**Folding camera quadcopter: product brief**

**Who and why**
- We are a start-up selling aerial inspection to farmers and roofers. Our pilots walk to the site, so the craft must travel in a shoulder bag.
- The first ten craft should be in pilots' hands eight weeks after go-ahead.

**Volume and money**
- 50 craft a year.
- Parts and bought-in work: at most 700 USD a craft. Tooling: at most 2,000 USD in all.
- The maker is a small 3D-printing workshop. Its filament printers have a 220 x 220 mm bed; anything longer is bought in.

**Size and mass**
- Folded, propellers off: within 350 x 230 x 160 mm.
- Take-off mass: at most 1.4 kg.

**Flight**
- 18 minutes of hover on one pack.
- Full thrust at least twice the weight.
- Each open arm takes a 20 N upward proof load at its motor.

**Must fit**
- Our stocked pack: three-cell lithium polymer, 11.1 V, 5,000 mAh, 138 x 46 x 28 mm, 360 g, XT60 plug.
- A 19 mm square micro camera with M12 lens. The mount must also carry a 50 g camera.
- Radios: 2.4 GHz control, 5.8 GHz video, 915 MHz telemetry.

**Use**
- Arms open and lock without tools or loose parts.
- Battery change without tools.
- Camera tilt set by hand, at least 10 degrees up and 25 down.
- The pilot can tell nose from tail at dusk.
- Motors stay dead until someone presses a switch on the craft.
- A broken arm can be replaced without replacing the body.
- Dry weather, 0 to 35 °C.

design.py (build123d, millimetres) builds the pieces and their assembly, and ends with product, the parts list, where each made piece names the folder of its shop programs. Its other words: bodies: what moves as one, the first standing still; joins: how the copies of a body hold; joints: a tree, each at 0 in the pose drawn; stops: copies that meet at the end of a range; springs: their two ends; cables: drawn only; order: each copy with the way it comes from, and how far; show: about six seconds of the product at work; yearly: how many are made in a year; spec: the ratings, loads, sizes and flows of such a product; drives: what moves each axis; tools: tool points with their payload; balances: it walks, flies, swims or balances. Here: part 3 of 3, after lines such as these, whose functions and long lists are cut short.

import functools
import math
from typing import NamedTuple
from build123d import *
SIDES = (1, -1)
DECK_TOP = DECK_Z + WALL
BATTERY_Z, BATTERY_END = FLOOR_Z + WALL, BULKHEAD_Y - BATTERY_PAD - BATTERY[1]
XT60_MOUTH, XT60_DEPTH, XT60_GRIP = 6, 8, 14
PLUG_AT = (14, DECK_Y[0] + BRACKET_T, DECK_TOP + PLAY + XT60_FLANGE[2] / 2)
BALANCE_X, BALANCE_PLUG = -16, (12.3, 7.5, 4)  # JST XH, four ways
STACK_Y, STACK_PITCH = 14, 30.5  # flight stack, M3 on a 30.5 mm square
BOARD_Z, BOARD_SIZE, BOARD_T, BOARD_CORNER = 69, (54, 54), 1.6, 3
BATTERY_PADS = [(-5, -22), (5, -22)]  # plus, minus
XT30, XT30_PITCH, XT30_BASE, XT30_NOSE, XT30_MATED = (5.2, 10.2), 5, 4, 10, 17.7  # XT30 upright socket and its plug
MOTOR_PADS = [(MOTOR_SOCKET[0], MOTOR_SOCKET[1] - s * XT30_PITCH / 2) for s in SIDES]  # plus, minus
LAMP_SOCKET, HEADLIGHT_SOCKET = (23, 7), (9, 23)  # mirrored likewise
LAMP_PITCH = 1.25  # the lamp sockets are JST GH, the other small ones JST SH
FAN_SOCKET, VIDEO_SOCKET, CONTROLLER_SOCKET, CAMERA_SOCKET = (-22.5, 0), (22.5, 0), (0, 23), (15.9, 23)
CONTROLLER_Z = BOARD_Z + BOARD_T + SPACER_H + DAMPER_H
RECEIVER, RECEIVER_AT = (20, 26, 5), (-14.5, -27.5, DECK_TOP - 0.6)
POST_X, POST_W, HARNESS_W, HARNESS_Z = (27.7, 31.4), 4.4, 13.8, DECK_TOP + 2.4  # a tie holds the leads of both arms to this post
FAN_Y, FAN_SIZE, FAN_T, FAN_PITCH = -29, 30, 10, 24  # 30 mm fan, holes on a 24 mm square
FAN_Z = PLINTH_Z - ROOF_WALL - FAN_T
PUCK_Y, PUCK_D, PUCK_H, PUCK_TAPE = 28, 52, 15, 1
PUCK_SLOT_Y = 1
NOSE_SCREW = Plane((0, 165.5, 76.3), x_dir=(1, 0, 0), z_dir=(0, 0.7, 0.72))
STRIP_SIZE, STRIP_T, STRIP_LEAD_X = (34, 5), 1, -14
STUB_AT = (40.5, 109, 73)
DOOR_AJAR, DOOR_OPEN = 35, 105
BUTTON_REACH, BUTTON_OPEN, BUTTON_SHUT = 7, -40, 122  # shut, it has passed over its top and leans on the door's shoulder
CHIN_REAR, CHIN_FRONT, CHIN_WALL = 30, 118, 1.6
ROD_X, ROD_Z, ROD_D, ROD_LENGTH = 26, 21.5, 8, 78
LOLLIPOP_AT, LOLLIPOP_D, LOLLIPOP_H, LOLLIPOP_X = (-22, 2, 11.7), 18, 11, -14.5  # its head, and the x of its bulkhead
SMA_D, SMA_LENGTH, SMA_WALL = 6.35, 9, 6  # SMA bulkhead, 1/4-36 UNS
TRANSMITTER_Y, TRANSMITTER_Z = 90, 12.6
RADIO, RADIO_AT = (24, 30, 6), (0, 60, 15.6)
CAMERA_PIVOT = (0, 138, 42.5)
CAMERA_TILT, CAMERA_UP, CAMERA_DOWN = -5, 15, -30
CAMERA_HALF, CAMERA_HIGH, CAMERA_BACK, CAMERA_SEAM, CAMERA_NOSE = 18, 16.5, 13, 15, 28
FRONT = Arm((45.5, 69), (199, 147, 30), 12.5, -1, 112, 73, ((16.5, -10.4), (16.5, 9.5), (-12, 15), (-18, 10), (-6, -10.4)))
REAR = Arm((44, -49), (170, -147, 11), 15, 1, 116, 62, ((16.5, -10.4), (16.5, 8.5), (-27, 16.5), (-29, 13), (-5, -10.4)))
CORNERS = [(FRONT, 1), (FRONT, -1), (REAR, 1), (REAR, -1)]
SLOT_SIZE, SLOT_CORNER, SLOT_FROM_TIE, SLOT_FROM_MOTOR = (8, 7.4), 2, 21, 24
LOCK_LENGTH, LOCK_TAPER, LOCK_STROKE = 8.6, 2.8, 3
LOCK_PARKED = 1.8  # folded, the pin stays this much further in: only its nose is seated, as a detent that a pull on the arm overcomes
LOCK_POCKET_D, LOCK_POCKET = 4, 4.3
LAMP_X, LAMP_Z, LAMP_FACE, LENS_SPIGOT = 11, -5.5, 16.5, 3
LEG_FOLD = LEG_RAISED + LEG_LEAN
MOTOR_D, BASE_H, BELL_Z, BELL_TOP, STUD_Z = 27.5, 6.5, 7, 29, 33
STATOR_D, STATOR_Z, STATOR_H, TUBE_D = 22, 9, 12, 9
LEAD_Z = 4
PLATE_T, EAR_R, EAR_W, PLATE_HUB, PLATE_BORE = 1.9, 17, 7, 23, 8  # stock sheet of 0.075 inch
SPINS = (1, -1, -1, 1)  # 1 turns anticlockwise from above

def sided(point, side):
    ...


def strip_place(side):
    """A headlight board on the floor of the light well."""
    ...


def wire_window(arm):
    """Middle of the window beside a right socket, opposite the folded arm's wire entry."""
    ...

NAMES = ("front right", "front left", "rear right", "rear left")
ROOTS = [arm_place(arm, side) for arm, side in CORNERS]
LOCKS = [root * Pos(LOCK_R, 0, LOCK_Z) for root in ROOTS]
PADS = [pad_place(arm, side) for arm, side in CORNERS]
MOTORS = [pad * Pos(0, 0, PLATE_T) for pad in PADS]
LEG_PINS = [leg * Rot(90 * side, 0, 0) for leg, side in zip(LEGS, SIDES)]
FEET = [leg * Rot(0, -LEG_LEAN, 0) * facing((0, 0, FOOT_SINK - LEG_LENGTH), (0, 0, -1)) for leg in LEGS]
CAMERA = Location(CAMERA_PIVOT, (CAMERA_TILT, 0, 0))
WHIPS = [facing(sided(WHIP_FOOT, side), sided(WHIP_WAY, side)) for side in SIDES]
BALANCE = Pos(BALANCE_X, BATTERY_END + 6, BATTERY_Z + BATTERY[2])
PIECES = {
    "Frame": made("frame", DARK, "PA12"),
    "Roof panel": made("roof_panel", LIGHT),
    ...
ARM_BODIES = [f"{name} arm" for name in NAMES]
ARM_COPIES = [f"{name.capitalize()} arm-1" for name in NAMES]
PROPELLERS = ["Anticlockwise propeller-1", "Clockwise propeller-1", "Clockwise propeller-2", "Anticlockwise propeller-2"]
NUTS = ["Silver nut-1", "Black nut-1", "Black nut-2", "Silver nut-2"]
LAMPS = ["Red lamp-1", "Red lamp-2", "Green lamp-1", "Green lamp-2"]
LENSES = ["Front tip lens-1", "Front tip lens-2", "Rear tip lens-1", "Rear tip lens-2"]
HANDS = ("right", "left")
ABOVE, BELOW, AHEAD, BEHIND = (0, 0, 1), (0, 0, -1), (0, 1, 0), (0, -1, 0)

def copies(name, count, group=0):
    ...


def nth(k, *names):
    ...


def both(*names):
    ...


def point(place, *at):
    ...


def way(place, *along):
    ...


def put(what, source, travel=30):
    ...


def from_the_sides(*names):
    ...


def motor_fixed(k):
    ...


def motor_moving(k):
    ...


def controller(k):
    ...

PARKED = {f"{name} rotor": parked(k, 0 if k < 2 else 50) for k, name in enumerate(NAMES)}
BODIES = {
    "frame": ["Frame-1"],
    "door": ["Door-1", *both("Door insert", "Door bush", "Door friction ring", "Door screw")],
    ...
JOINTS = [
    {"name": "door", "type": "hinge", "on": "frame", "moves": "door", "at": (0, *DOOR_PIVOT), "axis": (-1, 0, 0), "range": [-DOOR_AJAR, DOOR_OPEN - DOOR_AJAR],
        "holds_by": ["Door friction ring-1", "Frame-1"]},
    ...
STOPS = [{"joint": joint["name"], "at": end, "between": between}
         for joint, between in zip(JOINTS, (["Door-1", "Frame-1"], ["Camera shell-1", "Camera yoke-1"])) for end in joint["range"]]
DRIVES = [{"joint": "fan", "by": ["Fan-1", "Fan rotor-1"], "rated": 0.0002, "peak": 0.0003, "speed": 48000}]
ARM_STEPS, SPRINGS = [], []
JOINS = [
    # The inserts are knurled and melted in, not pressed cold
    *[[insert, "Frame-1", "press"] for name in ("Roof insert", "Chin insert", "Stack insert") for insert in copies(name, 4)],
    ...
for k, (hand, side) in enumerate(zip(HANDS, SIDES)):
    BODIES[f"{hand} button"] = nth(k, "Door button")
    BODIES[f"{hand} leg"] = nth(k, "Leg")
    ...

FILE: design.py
for k, (name, (arm, side)) in enumerate(zip(NAMES, CORNERS)):
    root, pad, hand, front = ROOTS[k], PADS[k], HANDS[k % 2], k < 2
    axis, outward = way(root, 0, 0, 1), way(pad, 1, 0, 0)
    lock, pin, sleeves = f"{name} lock", f"Lock pin-{k + 1}", copies("Motor sleeve", 4, k)
    leg_parts = nth(k, "Leg sleeve", "Leg washer", "Leg screw", "Leg nut") if front else []
    BODIES[ARM_BODIES[k]] = [ARM_COPIES[k], LAMPS[k], LENSES[k], *nth(k, "Cross plate", "Cable tie", "Lock spring"), *sleeves, *copies("Motor screw", 4, k),
        *motor_fixed(k), *controller(k), *leg_parts]
    BODIES[f"{name} rotor"] = [*motor_moving(k), PROPELLERS[k], NUTS[k]]
    BODIES[lock] = [pin]
    first = {joint: angle for joint, angle in PARKED.items() if hand in joint} | {f"{hand} leg": LEG_FOLD, lock: LOCK_STROKE}
    first |= {} if front else {f"front {hand} lock": LOCK_STROKE, f"front {hand} fold": FRONT.fold}
    JOINTS += [
        {"name": f"{name} fold", "type": "hinge", "on": "frame", "moves": ARM_BODIES[k], "at": point(root, 0, 0, 0), "axis": way(root, 0, 0, arm.way * side),
            "range": [0, arm.fold], "after": first, "holds_by": [pin, "Frame-1"], "lifted": True},
        {"name": f"{name} rotor", "type": "hinge", "on": ARM_BODIES[k], "moves": f"{name} rotor", "at": point(MOTORS[k], 0, 0, STATOR_Z), "axis": (0, 0, SPINS[k])},
        {"name": lock, "type": "slide", "on": ARM_BODIES[k], "moves": lock, "at": point(LOCKS[k], 0, 0, LOCK_LENGTH - 2), "axis": axis, "range": [0, LOCK_STROKE]},
    ]
    STOPS += [{"joint": f"{name} fold", "at": end, "between": [ARM_COPIES[k], "Frame-1"]} for end in (0, arm.fold)]
    STOPS += [{"joint": lock, "at": 0, "between": [pin, "Frame-1"]}, {"joint": lock, "at": LOCK_STROKE, "between": [pin, ARM_COPIES[k]]}]
    SPRINGS.append({"copy": f"Lock spring-{k + 1}", "from": [lock, point(LOCKS[k], 0, 0, LOCK_LENGTH - LOCK_POCKET)],
        "to": [ARM_BODIES[k], point(LOCKS[k], 0, 0, LOCK_LENGTH + LOCK_STROKE)]})
    DRIVES.append({"joint": f"{name} rotor", "by": nth(k, "Motor stator", "Motor magnets"), "rated": 0.12, "peak": 0.146, "speed": 45000})  # 9.74 mN m an ampere
    JOINS += [[LAMPS[k], ARM_COPIES[k], "glue"], [LENSES[k], ARM_COPIES[k], "glue"], [f"Cable tie-{k + 1}", ARM_COPIES[k], "tie"],
        [*nth(k, "Cable tie", "Controller sleeve"), "tie"], *[[sleeve, ARM_COPIES[k], "press"] for sleeve in sleeves]]
    leg_steps = [put(f"Leg-{k + 1}", BELOW), put(f"Foot screw-{k + 1}", way(FEET[k], 0, 0, 1)), put(leg_parts[3], way(LEG_PINS[k], 0, 0, -1)),
        *[put(part, way(LEG_PINS[k], 0, 0, 1)) for part in leg_parts[:3]]] if front else []
    ARM_STEPS += [
        {"group": ARM_BODIES[k], "steps": [
            {"put": [ARM_COPIES[k]]}, put(sleeves, ABOVE), put(LAMPS[k], outward), put(LENSES[k], outward),
            put(f"Cross plate-{k + 1}", ABOVE), put(motor_fixed(k) + motor_moving(k), ABOVE), put(copies("Motor screw", 4, k), BELOW),
            put(controller(k), axis), {"put": nth(k, "Cable tie"), "in_place": "tied"}, *leg_steps,
            put(f"Lock spring-{k + 1}", way(root, 0, 0, -1), 15), put(pin, way(root, 0, 0, -1), 15)]},
        {"put": nth(k, "Pivot washer"), "path": [way(root, 0, 0, 3), way(root, 30, 0, 0)]},
        put("@" + ARM_BODIES[k], way(root, 1, 0, 0), 40), put(f"Pivot nut-{k + 1}", way(root, 0, 0, -1), 12), put(f"Pivot screw-{k + 1}", axis),
    ]

# Every lead is plugged in under the open hatch: those of arms, chin, camera, headlights and antennas are drawn up to it as their parts go on.
ORDER = [
    {"put": ["Frame-1"]},
    put(copies("Roof insert", 4) + copies("Stack insert", 4), ABOVE, 60), put(copies("Chin insert", 4), BELOW), put(copies("Yoke insert", 2), AHEAD, 70),
    put(copies("Button insert", 2), BEHIND, 40), put("Battery pad-1", BEHIND, 190),
    *ARM_STEPS, {"put": both("Harness tie"), "in_place": "tied"},
    *[put(f"Whip antenna-{k + 1}", way(whip, 0, 0, 1)) for k, whip in enumerate(WHIPS)], put("Stub antenna-1", (1, 0, 0), 12), put("Receiver-1", ABOVE, 60),
    # The board is soldered on the bench, with its four sockets and the battery socket's two leads
    {"put": ["Battery socket-1"], "path": [(0, 32, 0), (-1, 0, 0), (0, 0, 60)]}, put(both("Socket screw"), BEHIND, 70),
    {"group": "board", "steps": [{"put": ["Power board-1"]}, put(copies("Motor socket", 4), ABOVE)]},
    put("@board", ABOVE, 60), put(copies("Spacer", 4), ABOVE, 60), put(copies("Motor plug", 4), ABOVE, 45),
    {"group": "chin", "steps": [{"put": ["Chin-1"]}, put("Video antenna-1", BEHIND), put(both("Rod antenna"), BEHIND),
        {"put": copies("Antenna nut", 3), "path": [(0, 5, 0), (0, 0, 20)]}, put("Telemetry radio-1", ABOVE), put("Video transmitter-1", ABOVE),
        put(copies("Transmitter screw", 4), ABOVE)]},
    put("@chin", BELOW), put(copies("Chin screw", 4), BELOW),
    put("Camera yoke-1", (0, 1, -0.3), 70), put(copies("Yoke screw", 2), AHEAD, 70),
    {"group": "camera", "steps": [{"put": ["Camera shell-1"]}, *from_the_sides("Tilt insert", "Tilt friction ring"),
                                  put("Camera-1", way(CAMERA, 0, 1, 0)), put("Camera foam ring-1", way(CAMERA, 0, 1, 0)),
                                  put("Camera nose-1", way(CAMERA, 0, 1, 0)), put(copies("Shell screw", 2), way(CAMERA, 0, -1, 0), 40)]},
    put("@camera", AHEAD, 60), *from_the_sides("Tilt bush", "Tilt washer", "Tilt screw"),
    put(copies("Headlight board", 2), ABOVE, 45), put("Headlight lens-1", ABOVE, 60), put("Headlight bezel-1", ABOVE, 60),
    put("Nose screw-1", tuple(NOSE_SCREW.z_dir)),
    put("Right vent-1", (1, 0, 0), 15), put("Left vent-1", (-1, 0, 0), 15),
    put(copies("Damper", 4), ABOVE, 45), put("Flight controller-1", ABOVE, 45), put(copies("Damper", 4, 1), ABOVE, 45), put(copies("Stack screw", 4), ABOVE, 50),
    {"group": "roof", "steps": [{"put": ["Roof panel-1"]}, put(["Fan-1", "Fan rotor-1"], BELOW), put(copies("Fan screw", 2), ABOVE),
        put(copies("Fan nut", 2), BELOW), put("Satellite puck-1", ABOVE)]},
    put("@roof", ABOVE, 45), put(copies("Roof screw", 4), ABOVE),
    put(["Battery-1", "Balance plug-1"], BEHIND, 190), {"put": ["Battery strap-1"], "in_place": "tied"}, put("Battery plug-1", BEHIND, 60),
    {"group": "door", "steps": [{"put": ["Door-1"]}, *from_the_sides("Door insert", "Door friction ring")]},
    put("@door", (0, -1, -1), 40), *from_the_sides("Door bush", "Door screw"),
    *[put(both(name), BEHIND, 12) for name in ("Button bush", "Button friction ring", "Door button", "Button washer", "Button screw")],
    put(PROPELLERS, ABOVE), put(NUTS, ABOVE),
]


def cable(d, colour, corners):
    """A lead through (body, point) corners, each rounded to four diameters or to what its sides leave."""
    bodies, points = zip(*[(body, Vector(at)) for body, at in corners])
    runs = [b - a for a, b in zip(points, points[1:])]
    wants = [0, *[max(4 * d * math.tan(math.radians(a.get_angle(b)) / 2), 2) for a, b in zip(runs, runs[1:])], 0]
    shares = [min(1, run.length / max(a + b, 1e-6)) for run, a, b in zip(runs, wants, wants[1:])]
    cuts = [want * min(shares[max(k - 1, 0):k + 1]) for k, want in enumerate(wants)]
    through = []
    for k, run in enumerate(runs):
        along = run.normalized()
        ends = [(bodies[k], points[k] + along * cuts[k]), (bodies[k + 1], points[k + 1] - along * cuts[k + 1])]
        if run.length - cuts[k] - cuts[k + 1] < 0.3:
            ends = ends[1:] if k else ends[:1]
        through += [[body, [round(v, 2) for v in at], [round(v, 3) for v in along]] for body, at in ends]
    return {"d": d, "finish": f"{colour} rubber", "through": through}


def twin(d, corners, across=(1, 0, 0)):
    """A red and a black core side by side."""
    return [cable(d, colour, [(body, Vector(at) + Vector(across) * (0.52 * d * side)) for body, at in corners]) for colour, side in zip(("red", "black"), SIDES)]


def in_frame(*points, side=1):
    return [("frame", sided(at, side)) for at in points]


def from_board(at, start, top):
    """Straight up from a pad or socket of the power board."""
    return [(at[0], STACK_Y + at[1], BOARD_Z + BOARD_T + start), (at[0], STACK_Y + at[1], top)]


def arm_cables(k):
    (arm, side), body = CORNERS[k], ARM_BODIES[k]
    window, end = wire_window(arm), -arm.way

    def on_arm(*points):
        return [(body, point(ROOTS[k], s, arm.way * side * t, z)) for s, t, z in points]

    def on_pad(*points):
        return [(body, point(PADS[k], x, arm.way * side * t, z)) for x, t, z in points]

    def to_arm(top, t, z):
        """Down past the tie, slack through the pocket, out of the window and between the cheeks into the channel; t and z place a lead in the bundle."""
        x, y = POST_X[1] - 1.1 + t, STACK_Y + end * ((POST_W + HARNESS_W) / 4 + z)
        pocket = in_frame((x, y, top), (x, y, SLACK_Z + z), (x, y + end * (16 - 1.6 * z), SLACK_Z + z),
            (x, window.Y - end * (2.4 - 1.8 * t + 0.6 * z), window.Z + 0.6 + z), side=side)
        return pocket + on_arm((12.5 + 0.4 * t, 11 + t, z), (22.5 + 0.4 * t, 1 + t, z))

    def to_controller(t):
        return on_arm((arm.tie - SLOT_FROM_TIE - 4.3, t, 0), (arm.tie - SLOT_FROM_TIE + 3.3, t, 8), (arm.tie - 12, t, 8))

    leads = [cable(2.2, colour, in_frame(*from_board((pad[0], end * pad[1]), XT30_MATED, top), side=side) + to_arm(top, 0, 1.15 * s) + to_controller(2.3 * s))
             for colour, pad, top, s in zip(("red", "black"), MOTOR_PADS, (95.2, 97.6), SIDES)]
    leads.append(cable(1, "black", in_frame((18.5, STACK_Y + 4.6 * end, SOCKET_Z), side=side) + to_arm(SOCKET_Z, -1.8, 0) + to_controller(0)))
    for colour, s in zip(("red", "black"), SIDES):
        leads.append(cable(0.9, colour, in_frame(*from_board((LAMP_SOCKET[0], end * (LAMP_SOCKET[1] + s * LAMP_PITCH / 2)), SOCKET_H, 80), side=side) + to_arm(80, -1.8, 1.1 * s)
                           + on_arm((32, s / 2 - 0.3, -1.9)) + on_pad((-24, s / 2, -4.8), (-8, s, -5.2), (LAMP_X - 4, 1.25 * s, LAMP_Z))))
    for colour, t in (("red", 2.4), ("black", 0), ("#2f7fe0", -2.4)):
        leads.append(cable(1.9, colour, on_arm((arm.tie + 12, 1.8 * t, 7.9), (arm.tie + SLOT_FROM_TIE - 2.5, 1.2 * t, 9.5), (arm.tie + SLOT_FROM_TIE + 3.5, t, 0))
                           + on_pad((-SLOT_FROM_MOTOR - 4.3, t, -2.3), (-SLOT_FROM_MOTOR + 2.5, t, PLATE_T + LEAD_Z), (-MOTOR_D / 2 - 3, t, PLATE_T + LEAD_Z))))
    return leads


# Rails
#   11.1 V, 60 A peak: 3S pack, XT60 pair, 12 AWG, power board with its shunt, an XT30 for each motor. As on any multirotor this rail has no fuse
#     or cut-off board, whose trip would drop the craft: the flight controller scales the throttle to the pack's voltage, and lands on a low one.
#   11.1 V behind three fuses: 1 A for the flight controller alone, 1 A for the video transmitter, 2 A for the step-down converter.
#   5 V, 2 A, from that converter: lamps, fan and camera, none of which the flight needs.
#   5 V, 1 A, from the flight controller's own regulator, by current-limited sockets: puck, receiver and telemetry radio.
# Stops
#   The controllers get no throttle signal until the safety switch on the puck is pressed, with the door shut and the hand outside the rotor discs.
#   That switch, the radio's disarm switch and the failsafe stop all four motors; pulling the XT60 then isolates the pack.
# Loads
#   each motor (15 A peak): its 45 A controller, by three 20 AWG leads; the controller by an 18 AWG pair from its XT30 and a signal wire from the flight controller
#   each tip lamp, each headlight board, the fan: 5 V twin lead from its own socket on the power board
#   flight controller: three-way lead with pack voltage and measured current; puck, receiver and telemetry radio: 5 V and data from its sockets
#   camera: four-way lead, video transmitter: three-way lead, both to the power board, which passes the video signal on; antennas: coaxial leads
#   the pack's balance lead goes to the charger only
# Small plugs on the power board: one kind for each supply, with plus on pin 1 and ground on pin 2
#   JST SH three-way: 11.1 V; SH four-way: the camera's 5 V; SH two-way: 5 V for headlights and fan; JST GH two-way: 5 V behind a tip lamp's resistor
SOCKET_Z, SOCKET_H, SLACK_Z = CONTROLLER_Z + 3.3, 1.5, 42
PUCK_LOOP_Y, FAN_LOOP_Y = 80, 56  # the roof's two leads lie in a loop, so they are plugged in with the roof beside the hatch
COAX_Z, RECEIVER_END = DECK_TOP + 0.7, RECEIVER_AT[1] + RECEIVER[1] / 2
CABLES = [lead for k in range(4) for lead in arm_cables(k)]
for colour, x, pad in zip(("red", "black"), (PLUG_AT[0] - 3.6, PLUG_AT[0] + 3.6), BATTERY_PADS):
    CABLES += [
        cable(3.4, colour, in_frame((x, BATTERY_END, 40), (x, -94, 49), (x, -94, PLUG_AT[2]), (x, PLUG_AT[1] - XT60_MOUTH - XT60_GRIP, PLUG_AT[2]))),
        cable(3.4, colour, in_frame((x, PLUG_AT[1] + 13, PLUG_AT[2]), (x, -44, PLUG_AT[2]), (pad[0], -27, 83), *reversed(from_board(pad, 0, 83)))),
    ]
CABLES += [cable(1.2, colour, in_frame((BALANCE_X + x, BATTERY_END, 46), (BALANCE_X + x, -91, 46), (BALANCE_X + x, -91, point(BALANCE, 0, 0, 2)[2]), point(BALANCE, x, 0, 2)))
           for colour, x in (("red", 3.75), ("black", 1.25), ("black", -1.25), ("black", -3.75))]
for side, whip, x in zip(SIDES, WHIPS, (-7.8, -21.5)):
    strip = strip_place(side)
    CABLES += [
        *[cable(0.9, colour, in_frame(*from_board((HEADLIGHT_SOCKET[0] - s / 2, HEADLIGHT_SOCKET[1]), SOCKET_H, 82), (18 - s / 2, 105, 84), side=side)
                + in_frame(point(strip, STRIP_LEAD_X + s, 0, -9), point(strip, STRIP_LEAD_X + 1.4 * s, 0, 0))) for colour, s in (("red", -1), ("black", 1))],
        cable(1.1, "grey", in_frame((x, RECEIVER_END, COAX_Z), (x, 50, COAX_Z), (26 * side, 76, 76), point(whip, 0, 0, -31), point(whip, 0, 0, -8))),
        cable(1.1, "grey", in_frame((RADIO[0] / 2 - 1.5, 54, 19), (ROD_X - 6, 54, 19), (ROD_X, 47, ROD_Z), (ROD_X, CHIN_REAR + SMA_LENGTH, ROD_Z), side=side)),
    ]
CABLES += [
    *twin(1.4, in_frame((0, STACK_Y + 16, CONTROLLER_Z + 5), (0, STACK_Y + 16, 98), (0, PUCK_LOOP_Y, 97), (0, PUCK_LOOP_Y, 85), (3, 66, 85),
        (5, 42, 95.5), (5, 20, 95.5), (0, PUCK_SLOT_Y, 95.5), (0, PUCK_SLOT_Y, 106), (0, -5, 114), (0, PUCK_Y - 26.5, 115.5))),
    *twin(1.4, in_frame(*from_board(CONTROLLER_SOCKET, SOCKET_H, 80), (0, STACK_Y + 28, 84), (0, STACK_Y + 26, SOCKET_Z), (0, STACK_Y + 18.5, SOCKET_Z))),
    *twin(0.9, in_frame(*from_board(FAN_SOCKET, SOCKET_H, 84), (-6.5, STACK_Y, 84), (-6.5, FAN_LOOP_Y, 84), (-5, FAN_LOOP_Y, 75), (-3.5, 46, 75),
        (-3.5, 34, 84), (-3.5, -9, 84), (-3.5, FAN_Y + FAN_SIZE / 2, FAN_Z + 0.8)), (0.7, -0.7, 0)),
    *twin(1, in_frame(*from_board(VIDEO_SOCKET, SOCKET_H, 85), (6, 22, 85), (6, 50, 80), (11, TRANSMITTER_Y, 76), (11, TRANSMITTER_Y, TRANSMITTER_Z + 4.6)), (0.7, 0.7, 0)),
    *twin(1, in_frame((-5, STACK_Y - 18.5, SOCKET_Z), (-5, -9, SOCKET_Z), (RECEIVER_AT[0], RECEIVER_END - 2, 80),
        (RECEIVER_AT[0], RECEIVER_END - 2, RECEIVER_AT[2] + 4.6))),
    *twin(1, in_frame((-5, STACK_Y + 18.5, SOCKET_Z), (-5, 48, SOCKET_Z), (-3, 80, 76), (-3, 80, 32), (0, RADIO_AT[1] + 13, 26), (0, RADIO_AT[1] + 13, RADIO_AT[2] + 4.6))),
    *twin(1, [("camera", point(CAMERA, 0, y, z)) for y, z in ((CAMERA_SEAM - 8, 0), (0, 0), (0, 19))] + in_frame((0, 141, 68), (0, 138, 76), (0, 134, 87),
        *reversed(from_board(CAMERA_SOCKET, SOCKET_H, 87)))),
    cable(1.1, "grey", in_frame((-6, RECEIVER_END, COAX_Z), (-6, 50, COAX_Z), (22, 74, 66), (28, *STUB_AT[1:]), STUB_AT)),
    cable(1.1, "grey", in_frame((-12.5, TRANSMITTER_Y, TRANSMITTER_Z + 2.6), (-15.5, TRANSMITTER_Y - 3, 17), (LOLLIPOP_X, 66, ROD_Z), (LOLLIPOP_X, CHIN_REAR + SMA_LENGTH, ROD_Z))),
]


def folding(end):
    arm = FRONT if end == "front" else REAR
    return [{"move": {f"{end} {hand} {joint}": value for hand in HANDS}, "seconds": seconds}
            for joint, value, seconds in (("lock", LOCK_STROKE, 0.2), ("fold", arm.fold, 0.9), ("lock", LOCK_PARKED, 0.1))]


product = {
    "name": "Foldable camera quadcopter",
    "yearly": 50,
    "balances": True,
    "pieces": PIECES,
    "bodies": BODIES,
    "joins": JOINS,
    "joints": JOINTS,
    "stops": STOPS,
    "springs": SPRINGS,
    "drives": DRIVES,
    "tools": [{"on": "Camera yoke-1", "at": CAMERA_PIVOT, "payload_kg": 0.05}],
    "cables": CABLES,
    "order": ORDER,
    "show": [
        {"move": {"door": -DOOR_AJAR}, "seconds": 0.5},
        {"move": {f"{hand} button": BUTTON_SHUT - BUTTON_OPEN for hand in HANDS}, "seconds": 0.4},
        {"light": True, "seconds": 0.2},
        {"move": {"fan": 2880, "camera tilt": CAMERA_DOWN - CAMERA_TILT} | {joint: 1440 + angle for joint, angle in PARKED.items()}, "seconds": 2.5, "steady": True},
        {"move": {"camera tilt": 0} | {f"{hand} leg": LEG_FOLD for hand in HANDS}, "seconds": 0.6},
        *folding("front"),
        *folding("rear"),
        {"move": {f"{NAMES[k]} rotor": 1440 + PARKED[f"{NAMES[k]} rotor"] + 44 for k in (2, 3)}, "seconds": 0.4},
    ],
    "spec": {
        "grams": 1200,
        "volts": 11.1,
        "watts": 140,  # in hover
        "run_hours": 0.3,
        "loads": [{"on": ARM_COPIES[k], "newtons": 20, "way": ABOVE, "at": point(PADS[k], 0, 0, 0)} for k in (0, 2)],  # proof load; full thrust is 8.5 N a rotor
    },
}
